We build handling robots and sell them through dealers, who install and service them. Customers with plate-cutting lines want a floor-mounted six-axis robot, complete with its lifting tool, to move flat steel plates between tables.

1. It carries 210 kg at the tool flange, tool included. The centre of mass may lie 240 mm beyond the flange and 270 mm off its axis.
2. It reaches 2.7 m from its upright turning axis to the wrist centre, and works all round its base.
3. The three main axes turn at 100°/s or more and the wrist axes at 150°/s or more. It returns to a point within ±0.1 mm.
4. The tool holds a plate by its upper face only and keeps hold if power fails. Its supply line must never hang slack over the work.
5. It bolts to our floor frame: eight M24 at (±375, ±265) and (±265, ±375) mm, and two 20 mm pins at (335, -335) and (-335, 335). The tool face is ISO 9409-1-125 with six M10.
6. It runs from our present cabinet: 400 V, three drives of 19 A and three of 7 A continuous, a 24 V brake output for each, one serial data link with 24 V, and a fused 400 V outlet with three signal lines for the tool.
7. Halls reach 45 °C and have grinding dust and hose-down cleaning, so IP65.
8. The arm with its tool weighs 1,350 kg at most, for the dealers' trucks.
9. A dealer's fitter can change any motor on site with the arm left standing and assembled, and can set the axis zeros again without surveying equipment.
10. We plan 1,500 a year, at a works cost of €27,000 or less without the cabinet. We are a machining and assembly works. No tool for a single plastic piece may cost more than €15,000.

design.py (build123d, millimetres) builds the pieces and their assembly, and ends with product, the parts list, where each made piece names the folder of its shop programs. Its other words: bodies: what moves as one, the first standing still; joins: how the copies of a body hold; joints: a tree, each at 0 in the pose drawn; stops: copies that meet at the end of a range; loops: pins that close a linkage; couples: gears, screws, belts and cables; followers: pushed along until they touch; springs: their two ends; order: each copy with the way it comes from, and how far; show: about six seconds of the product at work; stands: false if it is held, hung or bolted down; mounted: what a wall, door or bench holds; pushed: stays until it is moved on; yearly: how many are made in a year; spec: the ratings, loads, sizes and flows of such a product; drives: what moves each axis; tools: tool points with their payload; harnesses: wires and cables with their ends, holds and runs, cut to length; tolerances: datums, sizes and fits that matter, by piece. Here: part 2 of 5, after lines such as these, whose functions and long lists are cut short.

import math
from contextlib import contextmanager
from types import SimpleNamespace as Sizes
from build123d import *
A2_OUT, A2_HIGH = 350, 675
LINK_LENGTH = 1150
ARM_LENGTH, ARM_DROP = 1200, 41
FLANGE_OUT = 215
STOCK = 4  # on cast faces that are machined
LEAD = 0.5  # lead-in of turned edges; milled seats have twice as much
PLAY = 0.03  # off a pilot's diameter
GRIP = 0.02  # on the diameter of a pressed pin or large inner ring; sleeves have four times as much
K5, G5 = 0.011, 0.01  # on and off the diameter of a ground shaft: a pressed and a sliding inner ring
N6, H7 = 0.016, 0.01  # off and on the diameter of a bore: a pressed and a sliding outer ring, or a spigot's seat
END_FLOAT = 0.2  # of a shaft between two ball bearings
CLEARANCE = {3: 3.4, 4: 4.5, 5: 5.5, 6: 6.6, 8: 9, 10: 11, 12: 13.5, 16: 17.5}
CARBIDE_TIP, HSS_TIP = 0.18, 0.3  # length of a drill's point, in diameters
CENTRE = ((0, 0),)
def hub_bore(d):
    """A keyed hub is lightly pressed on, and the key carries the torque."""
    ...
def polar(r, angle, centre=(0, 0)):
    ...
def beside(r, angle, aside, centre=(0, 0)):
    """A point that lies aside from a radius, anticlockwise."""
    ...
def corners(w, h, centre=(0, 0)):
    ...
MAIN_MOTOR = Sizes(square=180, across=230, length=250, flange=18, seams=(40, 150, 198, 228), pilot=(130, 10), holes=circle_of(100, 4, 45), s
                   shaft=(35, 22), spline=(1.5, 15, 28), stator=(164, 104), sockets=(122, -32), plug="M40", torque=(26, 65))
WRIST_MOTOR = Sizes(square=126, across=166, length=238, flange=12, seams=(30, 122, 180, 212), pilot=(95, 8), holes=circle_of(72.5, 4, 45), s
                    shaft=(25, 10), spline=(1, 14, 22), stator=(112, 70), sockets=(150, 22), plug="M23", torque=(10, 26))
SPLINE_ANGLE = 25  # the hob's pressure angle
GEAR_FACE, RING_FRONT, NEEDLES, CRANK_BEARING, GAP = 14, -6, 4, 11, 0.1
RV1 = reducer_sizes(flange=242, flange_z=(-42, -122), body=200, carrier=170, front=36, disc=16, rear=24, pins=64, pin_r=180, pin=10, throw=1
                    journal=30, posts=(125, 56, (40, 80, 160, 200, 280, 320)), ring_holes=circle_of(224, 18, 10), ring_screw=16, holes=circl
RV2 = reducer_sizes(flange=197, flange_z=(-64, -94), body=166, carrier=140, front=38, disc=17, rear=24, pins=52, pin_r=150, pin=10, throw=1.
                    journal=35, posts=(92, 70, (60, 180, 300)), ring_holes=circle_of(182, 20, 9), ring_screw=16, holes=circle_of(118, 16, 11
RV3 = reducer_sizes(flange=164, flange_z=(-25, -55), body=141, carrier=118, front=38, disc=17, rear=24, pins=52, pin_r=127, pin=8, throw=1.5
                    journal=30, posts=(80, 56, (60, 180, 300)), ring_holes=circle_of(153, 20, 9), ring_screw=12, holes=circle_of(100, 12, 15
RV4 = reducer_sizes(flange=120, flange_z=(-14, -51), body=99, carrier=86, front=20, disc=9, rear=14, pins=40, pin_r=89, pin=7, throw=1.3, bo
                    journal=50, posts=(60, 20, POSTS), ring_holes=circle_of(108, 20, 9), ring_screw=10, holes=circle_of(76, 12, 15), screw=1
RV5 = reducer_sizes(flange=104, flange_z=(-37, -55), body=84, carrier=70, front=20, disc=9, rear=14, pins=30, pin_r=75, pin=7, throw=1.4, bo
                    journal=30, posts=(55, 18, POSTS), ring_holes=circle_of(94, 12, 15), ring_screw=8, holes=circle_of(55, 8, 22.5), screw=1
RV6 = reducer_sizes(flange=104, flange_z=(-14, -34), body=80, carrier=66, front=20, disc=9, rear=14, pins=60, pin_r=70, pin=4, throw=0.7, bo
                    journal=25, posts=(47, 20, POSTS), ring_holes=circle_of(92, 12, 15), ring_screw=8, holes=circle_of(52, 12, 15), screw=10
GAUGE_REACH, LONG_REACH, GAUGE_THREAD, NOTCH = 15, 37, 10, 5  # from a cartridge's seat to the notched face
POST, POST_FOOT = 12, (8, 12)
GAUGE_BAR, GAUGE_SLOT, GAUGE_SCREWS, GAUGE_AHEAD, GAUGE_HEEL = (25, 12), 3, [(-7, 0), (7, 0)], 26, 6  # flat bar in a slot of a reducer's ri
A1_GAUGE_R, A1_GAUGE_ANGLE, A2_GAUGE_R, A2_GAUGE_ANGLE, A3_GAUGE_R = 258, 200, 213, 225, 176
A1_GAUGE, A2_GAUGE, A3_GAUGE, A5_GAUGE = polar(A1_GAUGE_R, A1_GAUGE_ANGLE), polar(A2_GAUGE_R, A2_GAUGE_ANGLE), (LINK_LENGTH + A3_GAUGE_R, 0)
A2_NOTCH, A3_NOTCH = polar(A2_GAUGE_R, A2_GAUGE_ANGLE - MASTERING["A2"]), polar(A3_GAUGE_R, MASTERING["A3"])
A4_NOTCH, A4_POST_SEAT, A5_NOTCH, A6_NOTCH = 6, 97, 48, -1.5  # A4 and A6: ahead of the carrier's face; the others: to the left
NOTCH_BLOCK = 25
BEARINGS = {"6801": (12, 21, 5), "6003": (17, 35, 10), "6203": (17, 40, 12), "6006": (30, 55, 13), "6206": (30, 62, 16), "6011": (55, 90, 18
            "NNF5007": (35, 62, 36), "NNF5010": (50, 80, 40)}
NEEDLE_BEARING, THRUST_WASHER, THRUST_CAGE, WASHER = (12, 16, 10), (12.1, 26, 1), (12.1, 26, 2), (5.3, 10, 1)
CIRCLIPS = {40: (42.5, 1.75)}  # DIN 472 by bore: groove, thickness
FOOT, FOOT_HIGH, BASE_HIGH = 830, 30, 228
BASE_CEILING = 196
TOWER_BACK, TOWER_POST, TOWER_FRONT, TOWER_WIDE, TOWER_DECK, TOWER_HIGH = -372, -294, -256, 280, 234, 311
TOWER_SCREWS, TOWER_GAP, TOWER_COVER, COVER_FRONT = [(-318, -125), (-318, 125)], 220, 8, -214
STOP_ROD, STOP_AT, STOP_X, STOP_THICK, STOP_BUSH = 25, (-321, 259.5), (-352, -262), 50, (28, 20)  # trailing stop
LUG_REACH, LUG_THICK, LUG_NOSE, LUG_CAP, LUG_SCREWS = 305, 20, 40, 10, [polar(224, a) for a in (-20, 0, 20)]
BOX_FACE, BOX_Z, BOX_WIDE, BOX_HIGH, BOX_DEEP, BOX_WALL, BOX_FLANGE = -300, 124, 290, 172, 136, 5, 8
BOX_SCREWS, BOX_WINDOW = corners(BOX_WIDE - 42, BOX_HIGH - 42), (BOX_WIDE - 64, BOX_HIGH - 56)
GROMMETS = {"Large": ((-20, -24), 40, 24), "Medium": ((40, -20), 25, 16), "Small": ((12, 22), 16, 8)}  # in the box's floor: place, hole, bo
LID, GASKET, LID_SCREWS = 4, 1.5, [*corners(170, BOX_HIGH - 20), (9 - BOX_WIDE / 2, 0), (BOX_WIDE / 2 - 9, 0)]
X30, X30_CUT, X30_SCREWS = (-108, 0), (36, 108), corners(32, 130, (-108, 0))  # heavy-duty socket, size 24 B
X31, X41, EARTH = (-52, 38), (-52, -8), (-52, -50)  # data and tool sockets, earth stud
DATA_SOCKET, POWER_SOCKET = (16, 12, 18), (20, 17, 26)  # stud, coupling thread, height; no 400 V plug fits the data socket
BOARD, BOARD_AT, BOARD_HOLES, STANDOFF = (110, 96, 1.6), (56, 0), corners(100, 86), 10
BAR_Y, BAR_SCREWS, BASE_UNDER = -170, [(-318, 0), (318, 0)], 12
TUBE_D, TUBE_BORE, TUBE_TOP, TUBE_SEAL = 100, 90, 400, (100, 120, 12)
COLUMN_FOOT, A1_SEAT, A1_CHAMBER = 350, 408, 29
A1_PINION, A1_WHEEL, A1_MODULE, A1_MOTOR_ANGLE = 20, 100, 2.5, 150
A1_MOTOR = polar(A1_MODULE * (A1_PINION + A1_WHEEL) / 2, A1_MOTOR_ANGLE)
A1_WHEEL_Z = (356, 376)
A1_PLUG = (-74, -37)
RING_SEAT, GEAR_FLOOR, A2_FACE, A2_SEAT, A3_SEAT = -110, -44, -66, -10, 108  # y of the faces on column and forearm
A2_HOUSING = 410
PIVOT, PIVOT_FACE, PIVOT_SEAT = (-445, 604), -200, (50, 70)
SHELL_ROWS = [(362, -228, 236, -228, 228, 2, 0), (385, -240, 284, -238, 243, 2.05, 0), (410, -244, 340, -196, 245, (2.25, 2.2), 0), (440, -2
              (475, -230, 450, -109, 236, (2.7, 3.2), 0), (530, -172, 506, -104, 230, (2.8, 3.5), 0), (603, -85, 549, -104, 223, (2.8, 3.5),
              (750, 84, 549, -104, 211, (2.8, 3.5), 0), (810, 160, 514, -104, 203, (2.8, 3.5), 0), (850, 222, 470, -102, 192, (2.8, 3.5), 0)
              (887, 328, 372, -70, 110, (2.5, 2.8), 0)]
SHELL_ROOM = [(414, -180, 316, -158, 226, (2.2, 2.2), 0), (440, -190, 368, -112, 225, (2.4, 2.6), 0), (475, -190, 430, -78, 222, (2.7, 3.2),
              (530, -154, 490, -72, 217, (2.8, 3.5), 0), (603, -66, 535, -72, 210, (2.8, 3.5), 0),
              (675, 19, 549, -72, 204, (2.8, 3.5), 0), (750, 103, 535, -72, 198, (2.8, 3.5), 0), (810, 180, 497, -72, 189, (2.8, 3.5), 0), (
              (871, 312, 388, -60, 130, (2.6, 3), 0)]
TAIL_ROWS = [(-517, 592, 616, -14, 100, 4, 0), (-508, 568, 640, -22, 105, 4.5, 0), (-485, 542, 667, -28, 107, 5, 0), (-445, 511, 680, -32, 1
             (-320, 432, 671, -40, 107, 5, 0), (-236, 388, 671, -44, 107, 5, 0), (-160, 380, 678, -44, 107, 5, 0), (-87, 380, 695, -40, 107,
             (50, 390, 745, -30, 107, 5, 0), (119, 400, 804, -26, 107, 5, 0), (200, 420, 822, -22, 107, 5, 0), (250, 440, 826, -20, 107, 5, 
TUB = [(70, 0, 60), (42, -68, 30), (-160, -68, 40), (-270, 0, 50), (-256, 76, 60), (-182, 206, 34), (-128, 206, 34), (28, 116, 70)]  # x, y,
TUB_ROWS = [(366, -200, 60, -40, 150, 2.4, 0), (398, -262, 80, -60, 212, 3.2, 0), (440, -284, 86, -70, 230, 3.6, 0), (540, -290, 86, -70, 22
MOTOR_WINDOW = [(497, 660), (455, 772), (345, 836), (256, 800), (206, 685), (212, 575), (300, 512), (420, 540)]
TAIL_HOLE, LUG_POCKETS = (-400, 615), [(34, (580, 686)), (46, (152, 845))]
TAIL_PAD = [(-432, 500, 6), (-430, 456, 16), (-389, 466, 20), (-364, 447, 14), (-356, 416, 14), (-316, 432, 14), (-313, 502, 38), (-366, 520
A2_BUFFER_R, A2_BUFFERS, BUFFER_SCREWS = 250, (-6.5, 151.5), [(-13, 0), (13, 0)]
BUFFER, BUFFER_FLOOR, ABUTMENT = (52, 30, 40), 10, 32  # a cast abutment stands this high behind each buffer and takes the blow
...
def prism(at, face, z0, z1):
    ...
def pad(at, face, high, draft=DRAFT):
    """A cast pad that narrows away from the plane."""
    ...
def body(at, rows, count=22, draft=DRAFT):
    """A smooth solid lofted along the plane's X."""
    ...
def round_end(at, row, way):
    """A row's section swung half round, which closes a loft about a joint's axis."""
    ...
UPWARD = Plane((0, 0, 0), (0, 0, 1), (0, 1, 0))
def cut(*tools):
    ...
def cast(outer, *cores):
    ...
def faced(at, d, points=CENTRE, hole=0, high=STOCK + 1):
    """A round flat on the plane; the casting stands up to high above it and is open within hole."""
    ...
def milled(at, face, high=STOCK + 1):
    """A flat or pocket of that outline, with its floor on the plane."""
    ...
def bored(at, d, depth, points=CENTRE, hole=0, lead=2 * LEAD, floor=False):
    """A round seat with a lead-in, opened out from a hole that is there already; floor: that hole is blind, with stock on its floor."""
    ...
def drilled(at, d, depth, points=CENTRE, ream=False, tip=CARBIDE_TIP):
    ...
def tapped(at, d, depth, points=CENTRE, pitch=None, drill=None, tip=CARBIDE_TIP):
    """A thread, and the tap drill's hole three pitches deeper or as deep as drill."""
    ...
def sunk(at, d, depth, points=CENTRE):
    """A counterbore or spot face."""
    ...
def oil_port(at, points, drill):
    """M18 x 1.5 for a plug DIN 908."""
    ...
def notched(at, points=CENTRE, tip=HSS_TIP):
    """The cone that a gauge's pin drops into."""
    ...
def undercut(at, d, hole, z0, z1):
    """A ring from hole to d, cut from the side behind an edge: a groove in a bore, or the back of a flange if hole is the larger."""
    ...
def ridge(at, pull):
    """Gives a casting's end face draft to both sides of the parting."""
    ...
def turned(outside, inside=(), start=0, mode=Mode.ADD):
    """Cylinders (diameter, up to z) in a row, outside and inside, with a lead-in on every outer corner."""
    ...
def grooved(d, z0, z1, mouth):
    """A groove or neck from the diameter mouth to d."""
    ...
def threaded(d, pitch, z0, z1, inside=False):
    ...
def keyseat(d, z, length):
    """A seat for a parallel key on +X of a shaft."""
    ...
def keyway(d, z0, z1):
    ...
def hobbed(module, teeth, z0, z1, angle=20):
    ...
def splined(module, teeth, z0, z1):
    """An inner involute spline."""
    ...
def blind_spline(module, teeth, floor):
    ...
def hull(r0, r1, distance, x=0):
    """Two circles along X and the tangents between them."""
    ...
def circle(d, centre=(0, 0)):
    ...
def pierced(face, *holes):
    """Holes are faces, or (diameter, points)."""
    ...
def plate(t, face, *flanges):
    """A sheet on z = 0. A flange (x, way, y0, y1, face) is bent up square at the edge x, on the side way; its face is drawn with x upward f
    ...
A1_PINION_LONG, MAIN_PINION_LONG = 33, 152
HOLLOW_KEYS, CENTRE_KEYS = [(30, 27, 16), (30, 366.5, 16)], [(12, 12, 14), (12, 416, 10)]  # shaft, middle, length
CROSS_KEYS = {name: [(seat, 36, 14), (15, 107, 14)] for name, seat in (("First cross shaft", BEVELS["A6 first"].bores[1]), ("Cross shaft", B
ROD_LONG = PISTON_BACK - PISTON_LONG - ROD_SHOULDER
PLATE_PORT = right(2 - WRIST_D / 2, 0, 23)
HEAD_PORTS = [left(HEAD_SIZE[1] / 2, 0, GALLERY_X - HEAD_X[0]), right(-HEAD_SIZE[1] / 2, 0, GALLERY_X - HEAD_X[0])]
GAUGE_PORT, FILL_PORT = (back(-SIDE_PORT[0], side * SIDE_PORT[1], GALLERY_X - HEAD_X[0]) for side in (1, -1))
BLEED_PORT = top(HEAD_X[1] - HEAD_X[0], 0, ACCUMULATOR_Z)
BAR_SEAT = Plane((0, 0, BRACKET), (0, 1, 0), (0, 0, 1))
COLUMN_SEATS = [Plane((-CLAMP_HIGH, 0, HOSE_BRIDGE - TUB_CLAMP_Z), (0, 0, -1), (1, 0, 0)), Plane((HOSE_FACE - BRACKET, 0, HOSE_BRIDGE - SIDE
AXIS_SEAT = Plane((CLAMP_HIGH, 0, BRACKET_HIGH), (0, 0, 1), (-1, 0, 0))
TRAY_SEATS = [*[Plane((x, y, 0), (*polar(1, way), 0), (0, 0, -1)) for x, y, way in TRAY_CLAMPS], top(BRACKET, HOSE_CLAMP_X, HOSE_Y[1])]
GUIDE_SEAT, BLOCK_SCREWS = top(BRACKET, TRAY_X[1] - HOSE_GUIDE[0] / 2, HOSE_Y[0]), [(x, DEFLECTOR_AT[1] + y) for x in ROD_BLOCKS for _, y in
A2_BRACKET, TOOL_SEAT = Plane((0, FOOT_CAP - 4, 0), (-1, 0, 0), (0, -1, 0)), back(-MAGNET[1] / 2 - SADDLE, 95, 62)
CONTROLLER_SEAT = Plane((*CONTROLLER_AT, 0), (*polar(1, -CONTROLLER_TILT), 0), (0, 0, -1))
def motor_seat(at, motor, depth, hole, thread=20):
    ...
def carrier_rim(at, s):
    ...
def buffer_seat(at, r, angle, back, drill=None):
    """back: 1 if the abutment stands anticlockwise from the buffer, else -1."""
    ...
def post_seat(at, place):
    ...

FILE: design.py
def make_column():
    a2 = (A2_OUT, A2_HIGH)
    seat, motor, a1_motor = right(RING_SEAT, *a2), left(A2_SEAT, *a2), top(A1_SEAT, *A1_MOTOR).rotated((0, 0, A1_MOTOR_ANGLE))
    housing = spun(right(0, *a2), [(0, -A2_SEAT - STOCK), (138, -A2_SEAT - STOCK), (152, 46), (A2_HOUSING / 2 + 1, 52), (A2_HOUSING / 2 - 1, -RING_SEAT - 1), (0, -RING_SEAT - 1)])
    with BuildPart() as tub:
        add(body(UPWARD, TUB_ROWS, 10))
        split(bisect_by=Plane((-290, 0, 532), z_dir=(0.2, 0.14, 1)), keep=Keep.BOTTOM)
    with BuildPart() as outer:
        add(body(UPWARD, SHELL_ROWS, 30))
        ridge(top(SHELL_ROWS[-1][0] - 0.5), (0, 1, 0))
        add(rod(top(0), 2 * RV1.flange, COLUMN_FOOT - 10, 378))
        ridge(under(COLUMN_FOOT - STOCK - 2), (0, 1, 0))
        add(body(Plane.XZ, TAIL_ROWS, 34))
        ridge(back(TAIL_ROWS[0][0] + 0.5), (0, 1, 0))
        add(tub.part)
        add(pad(right(0), outline(TAIL_PAD), -RING_SEAT))
        add(boss(right(0, *a2), A2_HOUSING - 2, -RING_SEAT - 1))
        add(boss(right(-60, *PIVOT), 104, STOCK - PIVOT_FACE - 60))
        for lug in ([(520, 596, 10), (630, 593, 12), (628, 680, 40), (530, 790, 10)], [(170, 712, 10), (78, 762, 8), (100, 872, 34), (165, 892, 34), (240, 830, 10)]):
            add([pad(right(0), outline(lug), STOCK - RING_SEAT), pad(left(0), outline([(x, -z, r) for x, z, r in lug]), 16, 12)])
        for angle, side in zip(A2_BUFFERS, (-1, 1)):
            add(pad(right(RING_SEAT, *a2), outline([(*beside(r, angle, side * t), 4) for r, t in corners(48, 34, (A2_BUFFER_R, BUFFER[1] - 2))]), ABUTMENT))
        add([boss(left(10, x, z), 44, HOLDER_FACE + STOCK - 10) for x, z in HOLDER_SCREWS])
        add([boss(right(-90, x, z), 28, STOCK - HOSE_FACE - 90) for x, z in HOSE_FOOT])
        cut(boss(left(RING_SEAT - STOCK - 1, *a2), 2 * RV2.body + 24, A2_FACE - RING_SEAT), boss(left(PIVOT_FACE - STOCK, *PIVOT), PIVOT_SEAT[0] - 3 * STOCK, PIVOT_SEAT[1] + 2))
    with BuildPart() as core:
        add(body(UPWARD, SHELL_ROOM))
        cut(housing)
        add(prism(top(0), outline(TUB), A1_SEAT + STOCK, 770))
        add(prism(right(0), Face(Wire([Edge.make_spline([Vector(*p) for p in MOTOR_WINDOW], periodic=True)])), -250, -60))
        add(body(Plane.XZ, [(-490, 574, 636, -10, 80, 3, 0), (-445, 540, 660, -16, 90, 4, 0), (-380, 520, 658, -20, 88, 4, 0), (-320, 470, 656, -24, 92, 4, 0), (-230, 430, 655, -28, 92, 4, 0), (-120, 425, 668, -28, 92, 4, 0), (30, 430, 700, -10, 90, 4, 0)], 12))
        add(rod(left(0, *TAIL_HOLE), 72, -20, 70))
    chamber = boss(top(COLUMN_FOOT - 10), 2 * RV1.body - 3 * STOCK, A1_CHAMBER + 10 - STOCK)
    with BuildPart() as column:
        cast(outer.solid(), core.solid(), chamber, *[rod(right(0), d, 16, 130, p) for d, p in LUG_POCKETS])
        # A1: ring seat, gear chamber, seal of the cable tube, motor and oil plug
        faced(under(COLUMN_FOOT), 2 * RV1.flange + 10, hole=380, high=7)
        bored(under(COLUMN_FOOT), 2 * RV1.body + H7, A1_CHAMBER, hole=380, floor=True)
        tapped(under(COLUMN_FOOT), RV1.ring_screw, 23.5, RV1.ring_holes, drill=27)
        bored(under(COLUMN_FOOT + A1_CHAMBER), TUBE_SEAL[1], TUBE_SEAL[2])
        bored(under(COLUMN_FOOT + A1_CHAMBER + TUBE_SEAL[2]), TUBE_D + 4, 23, lead=0)
        bored(under(COLUMN_FOOT + A1_CHAMBER, *A1_MOTOR), 64, 35, lead=0)
        milled(a1_motor, rounded(MAIN_MOTOR.square + 10, MAIN_MOTOR.square + 10, 34))
        motor_seat(a1_motor, MAIN_MOTOR, 11, 64)
        oil_port(top(A1_SEAT), [A1_PLUG], 31)
        # A2: room for the heads of the ring's screws, carrier seat, buffers and motor
        faced(seat, 2 * RV2.flange + 10, hole=2 * RV2.body + 24)
        bored(right(A2_FACE - STOCK - 2, *a2), 2 * RV2.carrier + H7, STOCK + 2, lead=0)
        carrier_rim(right(A2_FACE, *a2), RV2)
        bored(right(A2_FACE, *a2), 60, A2_SEAT - A2_FACE + STOCK + 1, lead=0)
        drilled(right(A2_FACE, *a2), CLEARANCE[RV2.screw], A2_SEAT - A2_FACE + STOCK + 1, RV2.holes)
        for angle, back_side in zip(A2_BUFFERS, (-1, 1)):
            buffer_seat(seat, A2_BUFFER_R, angle, back_side)
        post_seat(seat, A2_NOTCH)
        faced(motor, 242, hole=60)
        motor_seat(motor, MAIN_MOTOR, 11, 60)
        sunk(motor.offset(STOCK + 1), 26, STOCK + 18, RV2.holes)
        # pivot of the counterbalance, hose bracket and controller holder
        faced(right(PIVOT_FACE, *PIVOT), 120)
        bored(right(PIVOT_FACE, *PIVOT), PIVOT_SEAT[0], PIVOT_SEAT[1] + 2)
        tapped(right(PIVOT_FACE + PIVOT_SEAT[1] + 2, *PIVOT), 12, 22)
        faced(right(HOSE_FACE), 36, HOSE_FOOT)
        tapped(right(HOSE_FACE), 8, 14, HOSE_FOOT)
        faced(left(HOLDER_FACE), 50, flipped(HOLDER_SCREWS))
        tapped(left(HOLDER_FACE), 10, 14, flipped(HOLDER_SCREWS))
    return column.part


def make_link_arm():
    foot, head, eye = left(FOOT_SEAT), left(A3_FACE, LINK_LENGTH), right(EAR_FACE, 0, LEVER)
    bracket, gauges = A2_BRACKET, [A2_GAUGE, A3_GAUGE]
    ear = [(0, LEVER - EAR, LEVER + EAR, 172, -EAR_OUT, (4.5, 4.5), LINK_PARTING), (40, 130, 250, 172, 293, (4.5, 4.5), LINK_PARTING), (100, 100, 214, 173, 294, (4, 4.5), LINK_PARTING), (190, 60, 168, 176, 290, (3, 4), LINK_PARTING)]
    scoop = Face(Wire([Edge.make_spline([Vector(*p) for p in SCOOP]), *Wire.make_polygon([SCOOP[-1], (-260, -240), (-260, 230), SCOOP[0]], close=False).edges()]))
    with BuildPart() as outer:
        add([body(Plane.XZ, LINK_ROWS, 24), round_end(Plane.XZ, LINK_ROWS[0], -1), round_end(Plane.XZ, LINK_ROWS[-1], 1)])
        add(body(Plane.XZ, ear, 8) + round_end(Plane.XZ, ear[0], -1))
        cut(prism(right(0), scoop, -FOOT_CAP, 360), prism(right(0), outline(FOOT_MOUTH), 250, 360))
        cut(boss(left(-320, LINK_LENGTH), HEAD_RECESS - 4, 320 + LINK_FLOOR - STOCK))
        cut(pad(left(-320, LINK_LENGTH), hull(HEAD_MOUTH[0], HEAD_RECESS / 2 - 1, HEAD_MOUTH[1], -HEAD_MOUTH[1]), HEAD_MOUTH[2]))
        add([boss(left(-190), 2 * RV2.flange + 2, 190 + FOOT_SEAT + STOCK), boss(left(-180, LINK_LENGTH), 2 * RV3.carrier + 24, 20)])
        add([boss(bracket.offset(-8), 28, 8 + STOCK, p) for p in BRACKET_SCREWS])
        # fettled gate, stop lugs and the bosses of the gauge cartridges
        add(pad(left(-LINK_PARTING), rounded(20, 72, 3, (-198, 0)), 16))
        add(pad(left(-180), outline([(*polar(r, a), 5) for r, a in ((228, -6), (276, -6), (276, 6), (228, 6))]), 60))
        add(pad(left(-180, LINK_LENGTH), outline([(*polar(r, a), 5) for r, a in ((194, 176), (242, 176), (242, 200), (194, 200))]), 60))
        add([spun(right(0), [(0, 176), (20, 176), (21, LINK_PARTING), (20, 3 - GAUGE_FACE), (0, 3 - GAUGE_FACE)], p) for p in gauges])
    with BuildPart() as core:
        add(body(Plane.XZ, LINK_ROOM, 26))
        add(rod(left(0, *CORE_HOLE), 46, -200, -150))
    fork = right(BALANCE_Y, 0, LEVER)
    clevis = prism(fork, outline([(-90, -80), (20, -52, 30), (64, -10, 30), (120, 80), (-90, 80)]), -CLEVIS_CORED / 2, CLEVIS_CORED / 2)
    clevis -= [rod(fork, CLEVIS_BOSS, side * (CLEVIS / 2 - 2), side * CLEVIS_CORED) for side in (-1, 1)]
    with BuildPart() as link:
        cast(outer.solid() - boss(right(FOOT_SEAT + STOCK), 2 * RV2.body - 3 * STOCK, 26), core.solid(), clevis)
        # A2: ring seat, gear chamber and oil plugs
        faced(foot, 2 * RV2.flange + 12, hole=310)
        bored(foot, 2 * RV2.body + H7, 26, hole=310, floor=True)
        sunk(foot.offset(-26), 26, 9)
        tapped(foot, RV2.ring_screw, 29, RV2.ring_holes, drill=33)
        oil_port(right(FOOT_CAP + 2), A2_PLUGS, 22)
        # A3: carrier seat, reached through the recess in the head
        bored(head.offset(6), 2 * RV3.carrier + H7, 6, lead=0)
        carrier_rim(head, RV3)
        drilled(head, CLEARANCE[RV3.screw], A3_FACE - LINK_FLOOR + STOCK + 1, RV3.holes)
        faced(right(LINK_FLOOR, LINK_LENGTH), HEAD_RECESS - 14)
        tapped(right(LINK_FLOOR, LINK_LENGTH), 18, 16, pitch=1.5, drill=37)
        tapped(right(LINK_FLOOR, LINK_LENGTH), 8, 14, BRACKET_SCREWS)
        # pin of the rod eye, gauge cartridges and hose bracket
        faced(eye, 100, high=12)
        bored(eye, EYE_PIN[0], EYE_PIN[1] + 1)
        drilled(eye.offset(-EYE_PIN[1] - 1), 12, 9)  # lets the air out, and a drift in
        for z in (EAR_FACE - BALANCE_Y - CLEVIS / 2, EAR_FACE - BALANCE_Y + CLEVIS / 2 - 3):
            undercut(eye, CLEVIS_BOSS + 4, EYE_PIN[0] - 1, z, z + 3)
        tapped(eye, 8, 16, KEEPER_SCREWS)
        sunk(right(GAUGE_FACE - 6), 20, 6, gauges)
        tapped(right(GAUGE_FACE), 12, 16, gauges, drill=32)
        faced(bracket, 34, BRACKET_SCREWS)
        tapped(bracket, 8, 14, BRACKET_SCREWS)
    return link.part


def make_forearm():
    seat, motor, end = right(RING_SEAT), left(A3_SEAT), front(ARM_END, 0, -ARM_DROP)
    housing = boss(right(A3_WALL), A3_HOUSING, STOCK - RING_SEAT + A3_WALL)
    (low, high), aside = A3_BUFFERS, BUFFER[1] / 2 - STOCK
    rib = [(*beside(191, low, aside), 4), (*beside(243, low, aside), 4), (*polar(227, (low + high) / 2), 80), (*beside(243, high, -aside), 4), (*beside(191, high, -aside), 4), (*polar(204, (low + high) / 2), 150)]
    with BuildPart() as outer:
        add(body(Plane.XZ, ARM_ROWS, 24))
        ridge(back(ARM_REAR - STOCK + 0.2), (0, 1, 0))
        ridge(front(ARM_END + STOCK - 0.2), (0, 1, 0))
        add(spun(left(0), [(0, RING_SEAT - STOCK), (A3_HOUSING / 2, RING_SEAT - STOCK), (A3_HOUSING / 2 + 3, 0), (150, 50), (0, 50)]))
        add(pad(right(0), outline([(120, -70, 10), (247, -85, 20), (257, -30, 20), (227, 60, 60), (223, 151, 20), (180, 153, 10), (110, 101, 10)]), STOCK - RING_SEAT))
        add(pad(seat, outline(rib), ABUTMENT))
        add(pad(left(70), rounded(196, 196, 30), A3_SEAT + STOCK - 70))
        for x, high in ARM_PADS:
            add([pad(side(0, x, high + STOCK - 50), rounded(48, 100, 6), 66) for side in (left, right)])
    with BuildPart() as core:
        add(body(Plane.XZ, ARM_ROOM, 30))
        cut(prism(end, pierced(circle(WRIST_D), (ARM_MOUTH, CENTRE)), -ARM_MOUTH_LONG, ARM_MOUTH_LONG))
        cut(housing, *[rod(top(0, x, y), 30, high - 40, high) for x, high in ARM_PADS for y in (-PAD_SCREWS, PAD_SCREWS)])
        cut(*[rod(left(0), 30, 74, A3_SEAT, p) for p in MAIN_MOTOR.holes], rod(back(0, *A3_DRAIN), 34, 140, -ARM_REAR))
        cut(prism(right(A3_WALL), outline(corners(*A3_WEB, (-A3_HOUSING / 2, 0))), 0, A3_WALL - RING_SEAT))
        add(rod(left(0), MAIN_MOTOR.pilot[0] - 2 * STOCK, 50, A3_SEAT + 10))
        add([rod(back(0, 0, z - ARM_DROP), WRIST_MOTOR.pilot[0] - 2 * STOCK, 170, 10 - ARM_REAR) for _, z in SHAFTS])
        add(prism(left(0, *ARM_WINDOW), rounded(140, 92, 44), 60, 120))
    with BuildPart() as arm:
        cast(outer.solid() - boss(left(RING_SEAT - STOCK), 2 * RV3.body - 3 * STOCK, GEAR_FLOOR - RING_SEAT), core.solid())
        faced(seat, A3_HOUSING + 12, hole=250)
        bored(seat, 2 * RV3.body + H7, GEAR_FLOOR - RING_SEAT, hole=260, floor=True)
        tapped(seat, RV3.ring_screw, 28, RV3.ring_holes, drill=32)
        for angle, back_side in zip(A3_BUFFERS, (1, -1)):
            buffer_seat(seat, A3_BUFFER_R, angle, back_side, 30)
        post_seat(seat, A3_NOTCH)
        bored(right(GEAR_FLOOR), A3_SEAL[1], A3_SEAL_DEEP)
        bored(right(GEAR_FLOOR + A3_SEAL_DEEP), 36, 10, lead=0)
        faced(motor, 270, hole=110)
        motor_seat(motor, MAIN_MOTOR, 24, 120)
        faced(end, WRIST_D + 12, hole=180)
        bored(end.rotated((45, 0, 0)), ARM_BORE + H7, 56, hole=ARM_MOUTH)
        tapped(end, RV4.ring_screw, 21, RV4.ring_holes, drill=24.5)
        milled(back(ARM_REAR, 0, -30), rounded(220, 400, 32))
        for _, z in SHAFTS:
            motor_seat(back(ARM_REAR, 0, z - ARM_DROP), WRIST_MOTOR, 26, 85, thread=28)
        oil_port(back(ARM_REAR, *A3_DRAIN), CENTRE, 70)
        for x, high in ARM_PADS:
            milled(top(high, x), rounded(64, 160, 11))
            tapped(top(high, x), 10, 21, [(0, -PAD_SCREWS), (0, PAD_SCREWS)], drill=24.5)
    return arm.part


# ================================================================ base: cable tube, A1 gearing, stop, connector box
def make_cable_tube():
    low, high = (z - BASE_CEILING for z in (BASE_HIGH - RV1.gear_z + BEARINGS["61820"][2], A1_WHEEL_Z[1] - BEARINGS["61820"][2]))
    with BuildPart() as tube:
        turned([(TUBE_D - G5, low), (TUBE_D + 8, high), (TUBE_D - G5, TUBE_TOP - BASE_CEILING)], [(TUBE_BORE, TUBE_TOP - BASE_CEILING)])
    return tube.part


def make_tube_spacer():
    with BuildPart() as spacer:
        extrude(pierced(circle(108), (100.8, CENTRE)), -RV1.gear_z)
    return spacer.part


def make_centre_gear():
    (module, teeth, _), (_, seat, wide) = RV1.gears, BEARINGS["61820"]
    low, high = (z - BASE_HIGH + RV1.gear_z for z in A1_WHEEL_Z)
    with BuildPart() as gear:
        turned([(module * (teeth + 2), low), (A1_MODULE * (A1_WHEEL + 2), high)], [(seat - 2 * N6, wide), (seat - 7, high - wide), (seat - 2 * N6, high)])
        grooved(module * (teeth - 4), GEAR_FACE, low, module * (teeth + 2))
        hobbed(module, teeth, 0, GEAR_FACE)
        hobbed(A1_MODULE, A1_WHEEL, low, high)
    return gear.part


def make_a1_pinion():
    (module, teeth, deep), length = MAIN_MOTOR.spline, A1_PINION_LONG
    with BuildPart() as pinion:
        turned([(42, 8), (A1_MODULE * (A1_PINION + 2), length)], [(module * (teeth - 1), deep + 1), (CLEARANCE[8], length)])
        hobbed(A1_MODULE, A1_PINION, 8, length)
        blind_spline(module, teeth, deep + 1)
    return pinion.part


def make_main_pinion():
    (module, teeth, deep), (size, sun, _), length = MAIN_MOTOR.spline, RV2.gears, MAIN_PINION_LONG
    with BuildPart() as pinion:
        turned([(40, 38), (A3_SEAL[0], length - 32), (size * (sun + 2), length)], [(module * (teeth - 1), deep + 1), (CLEARANCE[8], length)])
        grooved(21.5, length - 32, length - 18, size * (sun + 2))
        hobbed(size, sun, length - 18, length)
        blind_spline(module, teeth, deep + 1)
    return pinion.part


def make_stop_lug():
    half = [(LUG_REACH - 6, LUG_NOSE / 2, 6), (250, LUG_NOSE / 2, 8), (*polar(243, 12), 60), (*polar(242, 25), 6), (*polar(205, 25), 4), polar(205, 15), polar(205, 5)]
    with BuildPart() as lug:
        plate(LUG_THICK, pierced(outline(half + [(x, -y, *r) for x, y, *r in half[::-1]]), (CLEARANCE[16], LUG_SCREWS)))
    return lug.part


def make_trailing_stop():
    """Square bar along Z; the deck keeps it from turning on its rod."""
    with BuildPart() as block:
        extrude(outline(corners(STOP_THICK, STOP_THICK)), STOP_X[1] - STOP_X[0], (0, 0, 1))
        bored(front(STOP_THICK / 2, 0, STOP_AT[0] - STOP_X[0]), STOP_BUSH[0], STOP_THICK + 0.5, lead=LEAD)
    return block.part


def make_tower_cover():
    with BuildSketch() as shape:
        add(outline([(x, side * (TOWER_WIDE / 2 + 2), r) for x, side, r in ((TOWER_BACK - 2, -1, 16), (COVER_FRONT, -1, 6), (COVER_FRONT, 1, 6), (TOWER_BACK - 2, 1, 16))]))
        Circle(RV1.flange + 4, mode=Mode.SUBTRACT)
    with BuildPart() as cover:
        plate(TOWER_COVER, pierced(shape.face(), (CLEARANCE[10], TOWER_SCREWS)))
        tapped(top(TOWER_COVER), 12, TOWER_COVER + 4, [A1_GAUGE])
    return cover.part


def make_connector_box():
    high, lean = BOX_DEEP + 3, 2 * BOX_DEEP * math.tan(math.radians(1.1))
    with BuildPart() as outer:
        add(pad(top(-3), rounded(BOX_WIDE + lean, BOX_HIGH + lean, 18), high + 3, 1.1))
        cut(pad(under(high), rounded(BOX_WIDE - 2 * BOX_WALL, BOX_HIGH - 2 * BOX_WALL, 11), high - BOX_FLANGE, 1.1))
        add([boss(top(0), 14, high, p) for p in LID_SCREWS])
    with BuildPart() as box:
        cast(outer.solid())
        for face in (under(0), top(BOX_DEEP)):
            milled(face, rounded(BOX_WIDE + 30, BOX_HIGH + 30, 32), 4)
        drilled(under(0), CLEARANCE[6], BOX_FLANGE + 1, BOX_SCREWS)
        for at, hole, _ in GROMMETS.values():
            sunk(under(0), hole, BOX_FLANGE + 0.5, flipped([at]))
        tapped(top(BOX_DEEP), 6, 13, LID_SCREWS)
    return box.part


def make_box_gasket():
    with BuildSketch() as shape:
        RectangleRounded(BOX_WIDE, BOX_HIGH, 15)
        RectangleRounded(BOX_WIDE - 20, BOX_HIGH - 36, 8, mode=Mode.SUBTRACT)
        with Locations(*LID_SCREWS):
            Circle(7.5)  # a tab round each end screw
            Circle(CLEARANCE[6] / 2, mode=Mode.SUBTRACT)
    with BuildPart() as gasket:
        plate(GASKET, shape.face())
    return gasket.part


def make_box_lid():
    with BuildPart() as lid:
        plate(LID, pierced(rounded(BOX_WIDE, BOX_HIGH, 15), (CLEARANCE[6], LID_SCREWS), rounded(*X30_CUT, 2, X30)))
        for d, points in ((4, X30_SCREWS), (6, [EARTH]), (3, [(x + BOARD_AT[0], y + BOARD_AT[1]) for x, y in BOARD_HOLES])):
            tapped(top(LID), d, LID + 2, points)
        for (stud, _, _), place in ((DATA_SOCKET, X31), (POWER_SOCKET, X41)):
            tapped(top(LID), stud, LID + 3, [place], pitch=1.5)
    return lid.part


def make_resolver_board():
    with BuildPart() as board:
        extrude(pierced(outline(corners(*BOARD[:2])), (3.2, BOARD_HOLES)), BOARD[2], (0, 0, 1))
    return board.part


# ================================================================ wrist
def make_wrist_housing():
    deep, long, high = (PLATE_REAR - x for x in (HOUSING_FLOOR, HOUSING_REAR, A6_MOTOR_FACE))
    joint, floor, (_, seat, wide), (_, hub_seat, hub_wide) = under(0), under(deep), BEARINGS["6003"], BEARINGS["6006"]
    with BuildPart() as outer:
        add(boss(top(-STOCK), WRIST_D + STOCK, long + SPIGOT + STOCK + 2))
        add(pad(top(long), rounded(WRIST_MOTOR.square + 4, WRIST_MOTOR.square + 4, 16), high - long + STOCK))
        cut(boss(under(high + STOCK), 84, 9), boss(under(high), 36, high - deep + STOCK - 1))
    with BuildPart() as housing:
        cast(outer.solid(), boss(top(-STOCK), CHAMBER - 2 * STOCK, deep + 1))
        turned([(WRIST_D, long), (ARM_BORE - PLAY, long + SPIGOT), (176, high)], [(CHAMBER, deep), (hub_seat + H7, deep + hub_wide + END_FLOAT), (46, high - 9), (WRIST_MOTOR.pilot[0] + H7, high)], mode=Mode.INTERSECT)
        faced(floor, 40, SHAFTS, high=deep)
        bored(floor, seat + H7, wide + END_FLOAT, SHAFTS, lead=LEAD)
        bored(floor.offset(-wide - END_FLOAT), INPUT_SEAL[1], INPUT_SEAL[2] + 1 - END_FLOAT, SHAFTS, lead=LEAD)
        drilled(joint, CLEARANCE[RV4.ring_screw], long + 1, RV4.ring_holes)
        drilled(joint, 8 + PLAY, 12, flipped(HOUSING_PINS), ream=True)
        sunk(top(long + SPIGOT + 2), 15, 2, HOUSING_SCREWS)
        drilled(top(long + SPIGOT), CLEARANCE[8], long + SPIGOT + 1, HOUSING_SCREWS)
        drilled(top(long + SPIGOT + 2), 20, 28, SHAFTS)
        tapped(top(high), WRIST_MOTOR.screw, 20, WRIST_MOTOR.holes, drill=22.5)
    return housing.part


def make_bearing_plate():
    thick, (_, seat, wide) = PLATE_FRONT - PLATE_REAR, BEARINGS["6003"]
    with BuildPart() as disc:
        turned([(WRIST_D, thick)], [(74, thick - SPIGOT), (2 * RV4.body + H7, thick)])
        bored(under(0), seat + H7, wide, SHAFTS, lead=LEAD)
        sunk(under(wide), 28, 0.2, SHAFTS)
        drilled(under(0), CLEARANCE[RV4.ring_screw], thick + 1, RV4.ring_holes)
        drilled(under(0), 8, 10, flipped(HOUSING_PINS), ream=True)
        tapped(under(0), 8, 23, HOUSING_SCREWS)
        oil_port(PLATE_PORT, CENTRE, 84)
    return disc.part


def input_pinion(gear_x):
    (module, teeth, long), (d, _, wide) = WRIST_MOTOR.spline, BEARINGS["6003"]
    end, z, span = INPUT_END - HOUSING_FLOOR, gear_x - HOUSING_FLOOR - 1, PLATE_REAR - HOUSING_FLOOR
    with BuildPart() as pinion:
        turned([(module * (teeth + 2), end + BUSH_SPLINE), (d + K5, 0), (22, z), (INPUT_MODULE * (INPUT_PINION + 2), z + INPUT_FACE + 2), (22, span), (d + K5, span + wide)], start=end)
        grooved(11, end + long, end + BUSH_SPLINE, module * (teeth + 2))
        hobbed(module, teeth, end, end + long, SPLINE_ANGLE)
        hobbed(INPUT_MODULE, INPUT_PINION, z, z + INPUT_FACE + 2)
    return pinion.part


def make_a4_pinion():
    return input_pinion(A4_GEAR_X)


def make_a5_pinion():
    return input_pinion(A5_GEAR_X)


def spur_gear(module, teeth, face, bore, hub, length):
    with BuildPart() as gear:
        turned([(module * (teeth + 2), face), (hub, length)], [(hub_bore(bore), length)])
        hobbed(module, teeth, 0, face)
        keyway(bore, 0, length)
    return gear.part


def make_a4_wheel():
    return spur_gear(INPUT_MODULE, INPUT_WHEEL, INPUT_FACE, A4_HUB, 68, A4_HUB_X - A4_GEAR_X)


def make_a5_wheel():
    return spur_gear(INPUT_MODULE, INPUT_WHEEL, INPUT_FACE, 30, 44, A5_GEAR_X + INPUT_FACE - HOUSING_FLOOR)


def make_spur_driver():
    return spur_gear(SPUR_MODULE, SPUR_TEETH[0], SPUR_FACE, 15, 26, CROSS_Y[3] - CROSS_Y[2])


def make_spur_follower():
    return spur_gear(SPUR_MODULE, SPUR_TEETH[1], SPUR_FACE, 15, 26, CROSS_Y[3] - CROSS_Y[2])

def make_hollow_shaft():
    length, (_, seat, wide) = HOLLOW_X[1] - HOLLOW_X[0], BEARINGS["6801"]
    shoulders = [x - HOLLOW_X[0] for x in (A5_GEAR_X + INPUT_FACE, -BEVELS["A5"].hubs[0] - BEARINGS["6206"][2])]
    with BuildPart() as shaft:
        turned([(30 + K5, shoulders[0]), (34, shoulders[1]), (30 + K5, length)], [(seat - N6, wide), (seat - 3, wide + 2), (14, length - NEEDLE_SPAN - NEEDLE_BEARING[2]), (NEEDLE_BEARING[1] - N6, length)])
        for key in HOLLOW_KEYS:
            keyseat(*key)
    return shaft.part


def make_centre_shaft():
    with BuildPart() as shaft:
        turned([(12 - G5, CENTRE_X[1] - CENTRE_X[0])])
        for key in CENTRE_KEYS:
            keyseat(*key)
    return shaft.part


def make_coupling():
    module, teeth, long = WRIST_MOTOR.spline
    with BuildPart() as sleeve:
        turned([(BUSH[0], COUPLING - 2), (18, COUPLING)], [(module * (teeth - 1), long + 1), (hub_bore(12), COUPLING)])
        blind_spline(module, teeth, long + 1)
        keyway(12, 0, COUPLING)
    return sleeve.part


def make_spline_bush():
    (module, teeth, _), (d, long, spigot), (tube, wall) = WRIST_MOTOR.spline, BUSH, SHAFT_TUBE
    with BuildPart() as bush:
        turned([(d, long - 6), (tube, long), (tube - 2 * wall - PLAY, long + spigot)], [(module * (teeth - 1), BUSH_SPLINE), (18, long + spigot)])
        splined(module, teeth, 0, BUSH_SPLINE)
    return bush.part


def make_shaft_tube():
    with BuildPart() as tube:
        extrude(pierced(circle(SHAFT_TUBE[0]), (SHAFT_TUBE[0] - 2 * SHAFT_TUBE[1], CENTRE)), SHAFT_LENGTH)
    return tube.part


def make_bearing_sleeve():
    length, (_, seat, wide) = -BEVELS["A5"].hubs[0] - A4_FACE, BEARINGS["6206"]
    with BuildPart() as sleeve:
        turned([(SLEEVE_SEAT[0] + 4 * GRIP, SLEEVE_SEAT[1]), (NECK_BORE - 4, length)], [(56, length - wide), (seat - N6, length)])
    return sleeve.part


def make_wrist_body():
    seat, a5, cheek, (_, bore, wide) = back(A4_FACE - SPIGOT), left(A5_FACE), right(BODY_RIGHT), BEARINGS["6011"]
    with BuildPart() as barrel:
        add(spun(left(0), [(0, BODY_RIGHT - 5), (BARREL / 2, BODY_RIGHT - 5), (BARREL / 2, 12), (RV5.carrier, 26), (RV5.carrier, A5_FACE + 5), (0, A5_FACE + 5)]))
        for face in (a5, cheek):
            ridge(face.offset(STOCK), (0, 0, 1))
    with BuildPart() as outer:
        add(spun(front(0), [(0, A4_FACE - 10), (RV4.body - 9, A4_FACE - 10), (RV4.body, A4_FACE - 1), (RV4.body, A4_FACE + 24), (91, NECK_FACE + 5), (0, NECK_FACE + 5)]))
        for face in (seat, front(NECK_FACE)):
            ridge(face.offset(STOCK), (0, 0, 1))
        add([body(Plane.XY, NECK_ROWS, 10), barrel.solid()])
    with BuildPart() as wrist:
        cast(outer.solid(), rod(front(0), NECK_BORE, A4_FACE - 20, 0) + rod(left(0), bore - 10, BODY_RIGHT - 10, A5_FACE + 10))
        faced(seat, 2 * RV4.body + 8, hole=70)
        bored(seat, 2 * RV4.carrier + H7, SPIGOT, hole=70)
        bored(back(A4_FACE), *SLEEVE_SEAT, hole=70)
        undercut(seat, 128, 2 * RV4.body + 2, A4_FACE - SPIGOT - NECK_FACE - 6, A4_FACE - SPIGOT - NECK_FACE)
        drilled(back(A4_FACE), CLEARANCE[RV4.screw], NECK_FACE - A4_FACE + 1, RV4.holes)
        faced(cheek, BARREL + 8, hole=76)
        bored(cheek, bore - N6, SUPPORT_Y + wide - BODY_RIGHT, hole=76)
        bored(right(SUPPORT_Y + wide), bore - 4, -SUPPORT_Y - wide, hole=76, lead=0)
        faced(a5, 2 * RV5.carrier + 8, hole=76)
        bored(a5, bore - 4, A5_FACE + 1, hole=76)
        tapped(a5, RV5.screw, 18, RV5.holes, drill=21.5)
        drilled(a5, A5_DOWEL[0], A5_DOWEL[1] / 2 + 1, A5_DOWELS, ream=True)
        for side in (top(A5_BUFFER[1], A5_BUFFER[0]), under(-A5_BUFFER[1], A5_BUFFER[0])):
            sunk(side.offset(8), 22, 8)
            tapped(side, 6, 8)
        post_seat(left(A4_POST_SEAT), (A4_FACE + A4_NOTCH, 0))
        sunk(left(A5_NOTCH + STOCK), 16, STOCK, [A5_GAUGE])
        notched(left(A5_NOTCH), [A5_GAUGE], CARBIDE_TIP)
    return wrist.part


def oval(grow=0):
    return (hull(OVAL[0] + grow, OVAL[1] + grow, CROSS_X) & outline(corners(2 * (SWING_FACE + grow), 400))).face()


def make_swing_frame():
    cheek, case, floor, nose = left(SWING_LEFT[1]), right(SWING_RIGHT[1]), right(CASE_FLOOR), front(SWING_FACE)
    gears = [SPUR_MODULE * (teeth + 2) / 2 + 3 for teeth in SPUR_TEETH]
    ring_deep, cross = RV5.flange_z[0] - RV5.flange_z[1], right(CASE_FLOOR, CROSS_X)
    shoulder = Edge.make_three_point_arc((0, 164), (90, 141), (170, 96))
    with BuildPart() as outer:
        add(pad(left(0), hull(SWING_D / 2 + 3, 88, 150), SWING_LEFT[1] + STOCK))
        add(Solid.revolve(Face(Wire([shoulder, *Wire.make_polygon([(170, 96), (170, 0), (-130, 0), (-130, 164), (0, 164)], close=False).edges()])), 360, Axis.X), mode=Mode.INTERSECT)
        add(pad(left(0), hull(15, 24, 30, A5_GAUGE[0]), A5_NOTCH + GAUGE_REACH + 2))
        add(pad(right(0), hull(OVAL[0] + 3, OVAL[1] + 3, CROSS_X), STOCK - SWING_RIGHT[1]))
        add(rod(front(0), 2 * RV6.flange, 60, 170))
        ridge(nose.offset(STOCK), (0, 1, 0))
        cut(boss(right(SWING_LEFT[1] + STOCK), 2 * RV5.flange - 8, ring_deep), boss(right(SWING_LEFT[1]), 2 * RV5.body - 10, SWING_LEFT[1] - SWING_LEFT[0]))
        cut(pad(left(SWING_RIGHT[1] - STOCK), hull(gears[0] - 3, gears[1] - 3, CROSS_X), CASE_FLOOR - SWING_RIGHT[1]))
    gap = prism(left(0), outline([*BRIDGE, (-155, 130), (-155, -130)]), SWING_RIGHT[0], SWING_LEFT[0]) + rod(left(0), 2 * RV5.carrier + 6, 10, SWING_LEFT[0])
    with BuildPart() as swing:
        cast(outer.solid(), gap, spun(nose, [(0, 10), (RV6.body - STOCK, 10), (RV6.body - STOCK, -19), (32, -19), (32, -48), (14, -56), (14, -72), (0, -72)]))
        # left cheek: ring of the A5 reducer and the round cover
        faced(cheek, 350, hole=190)
        bored(cheek, 2 * RV5.flange + 2, ring_deep, hole=150)
        bored(cheek.offset(-ring_deep), 2 * RV5.body + H7, SWING_LEFT[1] - SWING_LEFT[0] - ring_deep + 1, hole=150)
        tapped(cheek.offset(-ring_deep), RV5.ring_screw, 19, RV5.ring_holes)
        tapped(cheek, 6, 14, ROUND_SCREWS)
        oil_port(cheek, [A6_PLUG], 45)
        sunk(left(A5_NOTCH + GAUGE_REACH + 3), 20, 3, [A5_GAUGE])
        tapped(left(A5_NOTCH + GAUGE_REACH), 12, 15, [A5_GAUGE])
        # right cheek: gear case, trunnion and second cross shaft
        milled(case, hull(OVAL[0] + 6, OVAL[1] + 6, CROSS_X))
        milled(floor, hull(*gears, CROSS_X), CASE_FLOOR - SWING_RIGHT[1])
        bored(floor, TRUNNION[1] + 1, TRUNNION[2], lead=0)
        bored(floor.offset(-TRUNNION[2]), TRUNNION[0], 14)
        tapped(floor.offset(-TRUNNION[2]), 5, 7, TRUNNION_SCREWS)  # blind, to keep the oil in
        bored(cross, 40 + H7, -CASE_FLOOR - CROSS_Y[1], lead=LEAD)
        bored(right(-CROSS_Y[1], CROSS_X), 36, 35, lead=0)
        undercut(right(-CROSS_Y[2], CROSS_X), CIRCLIPS[40][0], 40 + H7, 0, CIRCLIPS[40][1] + 0.1)
        tapped(case, 6, 14, OVAL_SCREWS)
        # nose: ring of the A6 reducer and the bevel chamber
        faced(nose, 270, hole=140)
        bored(nose, 2 * RV6.body + H7, 23, hole=60)
        bored(nose.offset(-23), 72, 30, lead=0)
        tapped(nose, RV6.ring_screw, 12, RV6.ring_holes)
    return swing.part


def make_trunnion():
    (pilot, flange, thick), start, end = TRUNNION, CROSS_Y[1] - 3, -CASE_FLOOR
    with BuildPart() as trunnion:
        turned([(BEARINGS["6011"][0] - G5, -SUPPORT_Y + END_FLOAT), (pilot - PLAY, end - thick), (flange, end)], [(34, CROSS_Y[1]), (40 + H7, end)], start)
        grooved(CIRCLIPS[40][0], CROSS_Y[2], CROSS_Y[2] + CIRCLIPS[40][1] + 0.1, 40 + H7)
        sunk(top(end), 10, 5.5, TRUNNION_SCREWS)
        drilled(top(end - 5.5), CLEARANCE[5], thick - 4.5, TRUNNION_SCREWS)
    return trunnion.part


def bevel_shaft(keys):
    (start, inner, outer, end), (d, _, wide) = CROSS_Y, BEARINGS["6203"]
    with BuildPart() as shaft:
        turned([(keys[0][0], inner), (d + K5, inner + wide), (22, outer - wide), (d + K5, outer), (15 + K5, end)], start=start)
        for key in keys:
            keyseat(*key)
    return shaft.part


def make_first_cross_shaft():
    return bevel_shaft(CROSS_KEYS["First cross shaft"])


def make_cross_shaft():
    return bevel_shaft(CROSS_KEYS["Cross shaft"])


def make_oval_cover():
    with BuildPart() as outer:
        add(pad(top(0), oval(-1), OVAL_THICK, 10))
        fillet(outer.faces().sort_by(Axis.Z)[-1].edges(), 3)
        add(pad(under(0), oval(-1), 3))
    with BuildPart() as cover:
        cast(outer.solid())
        milled(under(0), hull(OVAL[0] + 6, OVAL[1] + 6, CROSS_X), 4)
        drilled(under(0), CLEARANCE[6], OVAL_THICK + 1, OVAL_SCREWS)
        sunk(top(OVAL_THICK), 12, OVAL_THICK - 5, OVAL_SCREWS)
    return cover.part


def make_round_cover():
    r = SWING_D / 2
    hollow = [(0, -3), (105, -3), (103, 15, 5), (0, 15)]
    profile = [(0, -3), (r - 0.2, -3), (r, 0), (r - 0.5, ROUND_RIM + 2, 2), (109, ROUND_RIM + 3, 3), (103, ROUND_HIGH - 3, 8), (78, ROUND_HIGH + 1, 60), (0, ROUND_HIGH + 1)]
    with BuildPart() as cover:
        cast(*[Solid.revolve(Plane.XZ * outline(p), 360, Axis.Z) for p in (profile, hollow)])
        split(bisect_by=Plane.XY)
        sunk(top(ROUND_HIGH), 11, ROUND_HIGH - ROUND_RIM, ROUND_SCREWS)
        drilled(top(ROUND_RIM), CLEARANCE[6], ROUND_RIM + 1, ROUND_SCREWS)
        oil_port(top(ROUND_HIGH), CENTRE, 20)
    return cover.part


def make_tool_flange():
    high = FLANGE_OUT - A6_FACE
    with BuildPart() as flange:
        turned([(FLANGE_D, high - 6), (FLANGE_RIM - PLAY, high)], [(2 * RV6.carrier, 0), (40, high - 8), (FLANGE_PILOT + H7, high)], -SPIGOT)
        for z in (2, 10):
            grooved(FLANGE_D - 3, z, z + 2, FLANGE_D)
        sunk(top(high), 18, 11, RV6.holes)
        drilled(top(high - 11), CLEARANCE[RV6.screw], high - 10, RV6.holes)
        tapped(top(high), 10, 17, FLANGE_HOLES, drill=20.5)
        drilled(top(high), 10, 10, FLANGE_PIN, ream=True)
        notched(front(FLANGE_D / 2, 0, A6_NOTCH))
    return flange.part


# ================================================================ zeroing
def notch_post(high):
    with BuildPart() as post:
        turned([(POST_FOOT[0] + 2 * GRIP, 0), (POST, high)], start=-POST_FOOT[1])
        notched(top(high))
    return post.part


def make_long_notch_post():
    return notch_post(RING_SEAT - GAUGE_FACE - LONG_REACH)


def make_short_notch_post():
    return notch_post(RV4.flange - GAUGE_SLOT + GAUGE_BAR[1] - GAUGE_REACH - A4_POST_SEAT)


def make_notch_block():
    with BuildPart() as block:
        extrude(outline(corners(*GAUGE_BAR)), NOTCH_BLOCK, (0, 0, 1))
        drilled(top(NOTCH_BLOCK), CLEARANCE[5], NOTCH_BLOCK + 1, GAUGE_SCREWS)
        notched(right(-GAUGE_BAR[1] / 2, 0, A1_GAUGE_R - RV1.flange + GAUGE_SLOT))
    return block.part


def make_gauge_holder():
    face = right(-GAUGE_BAR[1] / 2, 0, GAUGE_HEEL)
    with BuildPart() as holder:
        extrude(outline(corners(*GAUGE_BAR)), GAUGE_HEEL + GAUGE_AHEAD + 11, (0, 0, 1))
        drilled(face, CLEARANCE[5], GAUGE_BAR[1] + 1, GAUGE_SCREWS)
        tapped(face, 12, GAUGE_BAR[1] + 4, [(0, GAUGE_AHEAD)])
    return holder.part


# ================================================================ counterbalance
def cast_eye(d, bearing, neck):
    """An eye about Y with a neck along X; its bearing stands against a shoulder."""
    _, seat, wide = BEARINGS[bearing]
    with BuildPart() as outer:
        add(spun(front(0), neck))
        ridge(front(neck[-1][1] - 1), (0, 1, 0))
        add([boss(side(0), d, EYE_WIDE / 2 + 3) for side in (left, right)])
        cut(*[boss(side(way * (EYE_WIDE / 2 + 3)), seat - 10, EYE_WIDE / 2 + 3) for side, way in ((left, -1), (right, 1))])
    cast(outer.solid())
    for face in (left(EYE_WIDE / 2), right(-EYE_WIDE / 2)):
        faced(face, min(d + 4, 104), hole=seat - 12, high=4)
    bored(right(-EYE_WIDE / 2), seat - 2 * N6, (EYE_WIDE + wide) / 2, hole=seat - 12)
    bored(left(EYE_WIDE / 2), seat - 6, (EYE_WIDE - wide) / 2 + 1, hole=seat - 12, lead=0)


def make_rear_eye():
    end = BARREL_X[0] + 6
    with BuildPart() as eye:
        cast_eye(REAR_EYE, "NNF5010", [(0, 52), (22, 52), (43, 66), (43, end + 4), (0, end + 4)])
        faced(front(end), 92, high=4)
        bored(front(end), BARREL_D + 0.2, 6)
        tapped(under(BREATHER_AT[1], BREATHER_AT[0]), 6, 7.5, drill=24, tip=HSS_TIP)  # opens into the room behind the piston
    return eye.part


def make_rod_eye():
    d, pitch, long = ROD_THREAD
    with BuildPart() as eye:
        cast_eye(ROD_EYE, "NNF5007", [(0, 34), (21, 34), (21, ROD_SHOULDER + 4), (0, ROD_SHOULDER + 4)])
        faced(front(ROD_SHOULDER), 48, high=4)
        tapped(front(ROD_SHOULDER), d, long + 3, pitch=pitch)
    return eye.part


def make_barrel():
    with BuildPart() as barrel:
        extrude(pierced(circle(BARREL_D), (BORE, CENTRE)), BARREL_X[1] - BARREL_X[0])
    return barrel.part


def make_cylinder_head():
    (wide, high), long, ports = HEAD_SIZE, HEAD_X[1] - HEAD_X[0], [(0, -ACCUMULATOR_Z), (0, ACCUMULATOR_Z)]
    quarter = [(wide / 2, 34, 12), (24, 56, 12), (24, high / 2 + 3, 4)]
    shape = outline([(sx * x, sy * y, r) for sx, sy, way in ((1, 1, 1), (-1, 1, -1), (-1, -1, 1), (1, -1, -1)) for x, y, r in quarter[::way]])
    with BuildPart() as head:
        cast(pad(top(long / 2), shape, long / 2 + 3) + pad(under(long / 2), shape, long / 2 + 3))
        for face in (top(long), under(0)):
            milled(face, rounded(wide + 20, high + 30, 26), 4)
        bored(top(long), BORE, long - 10)
        tapped(top(long), 8, 18, GLAND_SCREWS)
        tapped(BLEED_PORT, 12, 12, pitch=1.5, drill=24)
        bored(under(0), BARREL_D + 0.2, BARREL_X[1] - HEAD_X[0])
        tapped(under(0), 22, 16, ports, pitch=1.5, drill=33)
        for end in HEAD_PORTS:
            oil_port(end, CENTRE, 20)
            drilled(end.offset(-20), 10, high / 2 - BORE / 2 - 18)
        for side in (GAUGE_PORT, FILL_PORT):
            sunk(side.offset(3), 22, 3)
            tapped(side, 12, 12, pitch=1.5, drill=SIDE_PORT[0] - 1)
    return head.part


def make_gland():
    pilot, flange, nose = GLAND
    with BuildPart() as gland:
        turned([(BORE - PLAY, 0), (HEAD_SIZE[0], flange), (54, nose)], [(ROD_D + RUNNING_GAP, nose)], -pilot)
        grooved(BORE - 5, -8, -4, BORE)
        for d, z, wide in GLAND_GROOVES.values():
            grooved(d, z, z + wide, ROD_D + RUNNING_GAP)
        drilled(top(flange), CLEARANCE[8], flange + 1, GLAND_SCREWS)
    return gland.part


def make_piston():
    d, pitch, _ = ROD_THREAD
    with BuildPart() as piston:
        turned([(BORE - RUNNING_GAP, PISTON_LONG)], [(d, PISTON_LONG - RELIEF), (d + 2, PISTON_LONG)])  # an O-ring in the rod's relief seals the thread
        for floor, z, wide in PISTON_GROOVES.values():
            grooved(floor, z, z + wide, BORE)
        threaded(d, pitch, 0, PISTON_LONG - RELIEF, inside=True)
    return piston.part


def make_piston_rod():
    d, pitch, long = ROD_THREAD
    with BuildPart() as piston_rod:
        turned([(d, 0), (ROD_D, ROD_LONG), (d, ROD_LONG + long)], start=-long)
        for relief, z0, z1 in ((-RELIEF, -long, -RELIEF), (ROD_LONG, ROD_LONG + RELIEF, ROD_LONG + long)):
            grooved(d - 3, relief, relief + RELIEF, d)
            threaded(d, pitch, z0, z1)
    return piston_rod.part


def make_pivot_pin():
    with BuildPart() as pin:
        turned([(PIVOT_SEAT[0] - 0.02, 0), (60, 8)], [(CLEARANCE[12], 8)], BALANCE_Y - BEARINGS["NNF5010"][2] / 2 - PIVOT_FACE - PIVOT_SEAT[1])
    return pin.part


def spacer(bore, d, long):
    with BuildPart() as ring:
        turned([(d, long)], [(bore, long)])
    return ring.part


def make_pivot_spacer():
    return spacer(PIVOT_SEAT[0] + 0.1, 60, PIVOT_FACE - BALANCE_Y - BEARINGS["NNF5010"][2] / 2)


def make_thrust_ring():
    return spacer(EYE_PIN[0] + 0.1, 44, (CLEVIS - BEARINGS["NNF5007"][2]) / 2 - END_FLOAT)


def make_eye_pin():
    with BuildPart() as pin:
        turned([(EYE_PIN[0] + GRIP, EYE_PIN[1])])
        tapped(top(EYE_PIN[1]), 16, 28)  # for a puller
    return pin.part


def make_keeper_plate():
    with BuildPart() as keeper:
        plate(KEEPER[1], pierced(circle(KEEPER[0]), (CLEARANCE[8], KEEPER_SCREWS)))
    return keeper.part


# ================================================================ brackets, dress pack and tool
OUTSIDE = (BEND + 1) * BRACKET  # outer radius of a bracket's bend


def flange_face(high, y0, y1, start=OUTSIDE):
    return outline([(start, y0), (high, y0, 6), (high, y1, 6), (start, y1)])


def clamp_holes(at):
    tapped(at, 5, 11, CLAMP_SCREWS)


def make_clamp_bar():
    with BuildPart() as bar:
        plate(BRACKET, pierced(rounded(2 * BAR_SCREWS[1][0] + 24, 40, 6), (CLEARANCE[6], BAR_SCREWS)))
        clamp_holes(BAR_SEAT)
    return bar.part


def make_column_bracket():
    inner, outer, half = -CLAMP_HIGH - OUTSIDE, HOSE_FACE - BRACKET + OUTSIDE, CLAMP_WIDE / 2
    short, long = (flange_face(HOSE_BRIDGE - z + CLAMP_LONG / 2, -half, half) for z in (TUB_CLAMP_Z, SIDE_CLAMP_Z))
    with BuildPart() as bracket:
        plate(BRACKET, outline(corners(inner - outer, CLAMP_WIDE, ((inner + outer) / 2, 0))), (inner, 1, -half, half, short),
              (outer, -1, -half, half, pierced(long, (CLEARANCE[8], [(HOSE_BRIDGE - z, x) for x, z in HOSE_FOOT]))))
        for seat in COLUMN_SEATS:
            clamp_holes(seat)
    return bracket.part


def make_axis_bracket():
    edge, half = CLAMP_HIGH + OUTSIDE, CLAMP_WIDE / 2
    with BuildPart() as bracket:
        plate(BRACKET, pierced(flange_face(BRACKET_SCREWS[0][0] + 11, -half, half, edge), (CLEARANCE[8], BRACKET_SCREWS)), (edge, -1, -half, half, flange_face(BRACKET_HIGH + CLAMP_LONG / 2, -half, half)))
        clamp_holes(AXIS_SEAT)
    return bracket.part


def make_controller_holder():
    with BuildPart() as holder:
        plate(BRACKET, pierced(outline(HOLDER), (CLEARANCE[10], HOLDER_SCREWS)))
        tapped(CONTROLLER_SEAT, 5, 8, CONTROLLER_SCREWS)
    return holder.part


def make_tray():
    (x0, x1), (y0, y1), (x, y, _), half = TRAY_X, TRAY_Y, TRAY_CLAMPS[0], CLAMP_WIDE / 2 + 2
    shape = outline([(x0, -70, 10), (HOOD_REAR + 40, y0, 40), (x - half, y0, 8), (x - half, y - 18, 8), (x + half, y - 18, 8), (x + half, y0, 8), (x1, y0, 8), (x1, y1, 8), (HOOD_REAR, y1, 150), (HOOD_REAR, 100, 20), (x0, 70, 10)])
    with BuildPart() as tray:
        plate(BRACKET, pierced(shape, (CLEARANCE[10], [(u, v) for u, _ in ARM_PADS for v in (-PAD_SCREWS, PAD_SCREWS)]), (CLEARANCE[5], BLOCK_SCREWS)))
        tapped(top(BRACKET), 5, 8, [*HOOD_SCREWS, *PANEL_SCREWS, SLIDER_STOP_AT])
        for seat in (*TRAY_SEATS, GUIDE_SEAT):
            clamp_holes(seat)
    return tray.part


def make_rear_spacer():
    return spacer(CLEARANCE[10], 25, TRAY_Z - ARM_PADS[0][1])


def make_front_spacer():
    return spacer(CLEARANCE[10], 25, TRAY_Z - ARM_PADS[1][1])


def rod_places(high):
    return [(high, (TRACK_WIDE + side * GUIDE_SPAN) / 2) for side in (-1, 1)]


def make_rod_block():
    """Flat bar along Z, with Y upward."""
    thick, high = ROD_BLOCK
    with BuildPart() as block:
        extrude(outline(corners(thick, high)), TRACK_WIDE, (0, 0, 1))
        drilled(front(thick / 2), GUIDE_ROD + 0.1, thick / 2 - 0.9, rod_places(GUIDE_HIGH - high / 2), tip=HSS_TIP)  # the rods' chamfered ends seat in the drill's cone
        tapped(right(-high / 2, 0, TRACK_WIDE / 2), 5, 13, BLOCK_HOLES, tip=HSS_TIP)
    return block.part


def make_slider():
    long, high = SLIDER
    with BuildPart() as slider:
        extrude(outline(corners(long, high)), TRACK_WIDE, (0, 0, 1))
        drilled(front(long / 2), GUIDE_ROD + 0.3, long + 1, rod_places(0))
        drilled(front(long / 2), RETURN_SPRING.outer + 1, long - SLIDER_GUIDED - 0.3, rod_places(0), tip=HSS_TIP)  # seats of the springs
        tapped(left(high / 2, DEFLECTOR_AT[0] - SLIDER_REAR - long / 2, TRACK_WIDE / 2), 5, 14, DEFLECTOR_SCREWS, tip=HSS_TIP)
    return slider.part
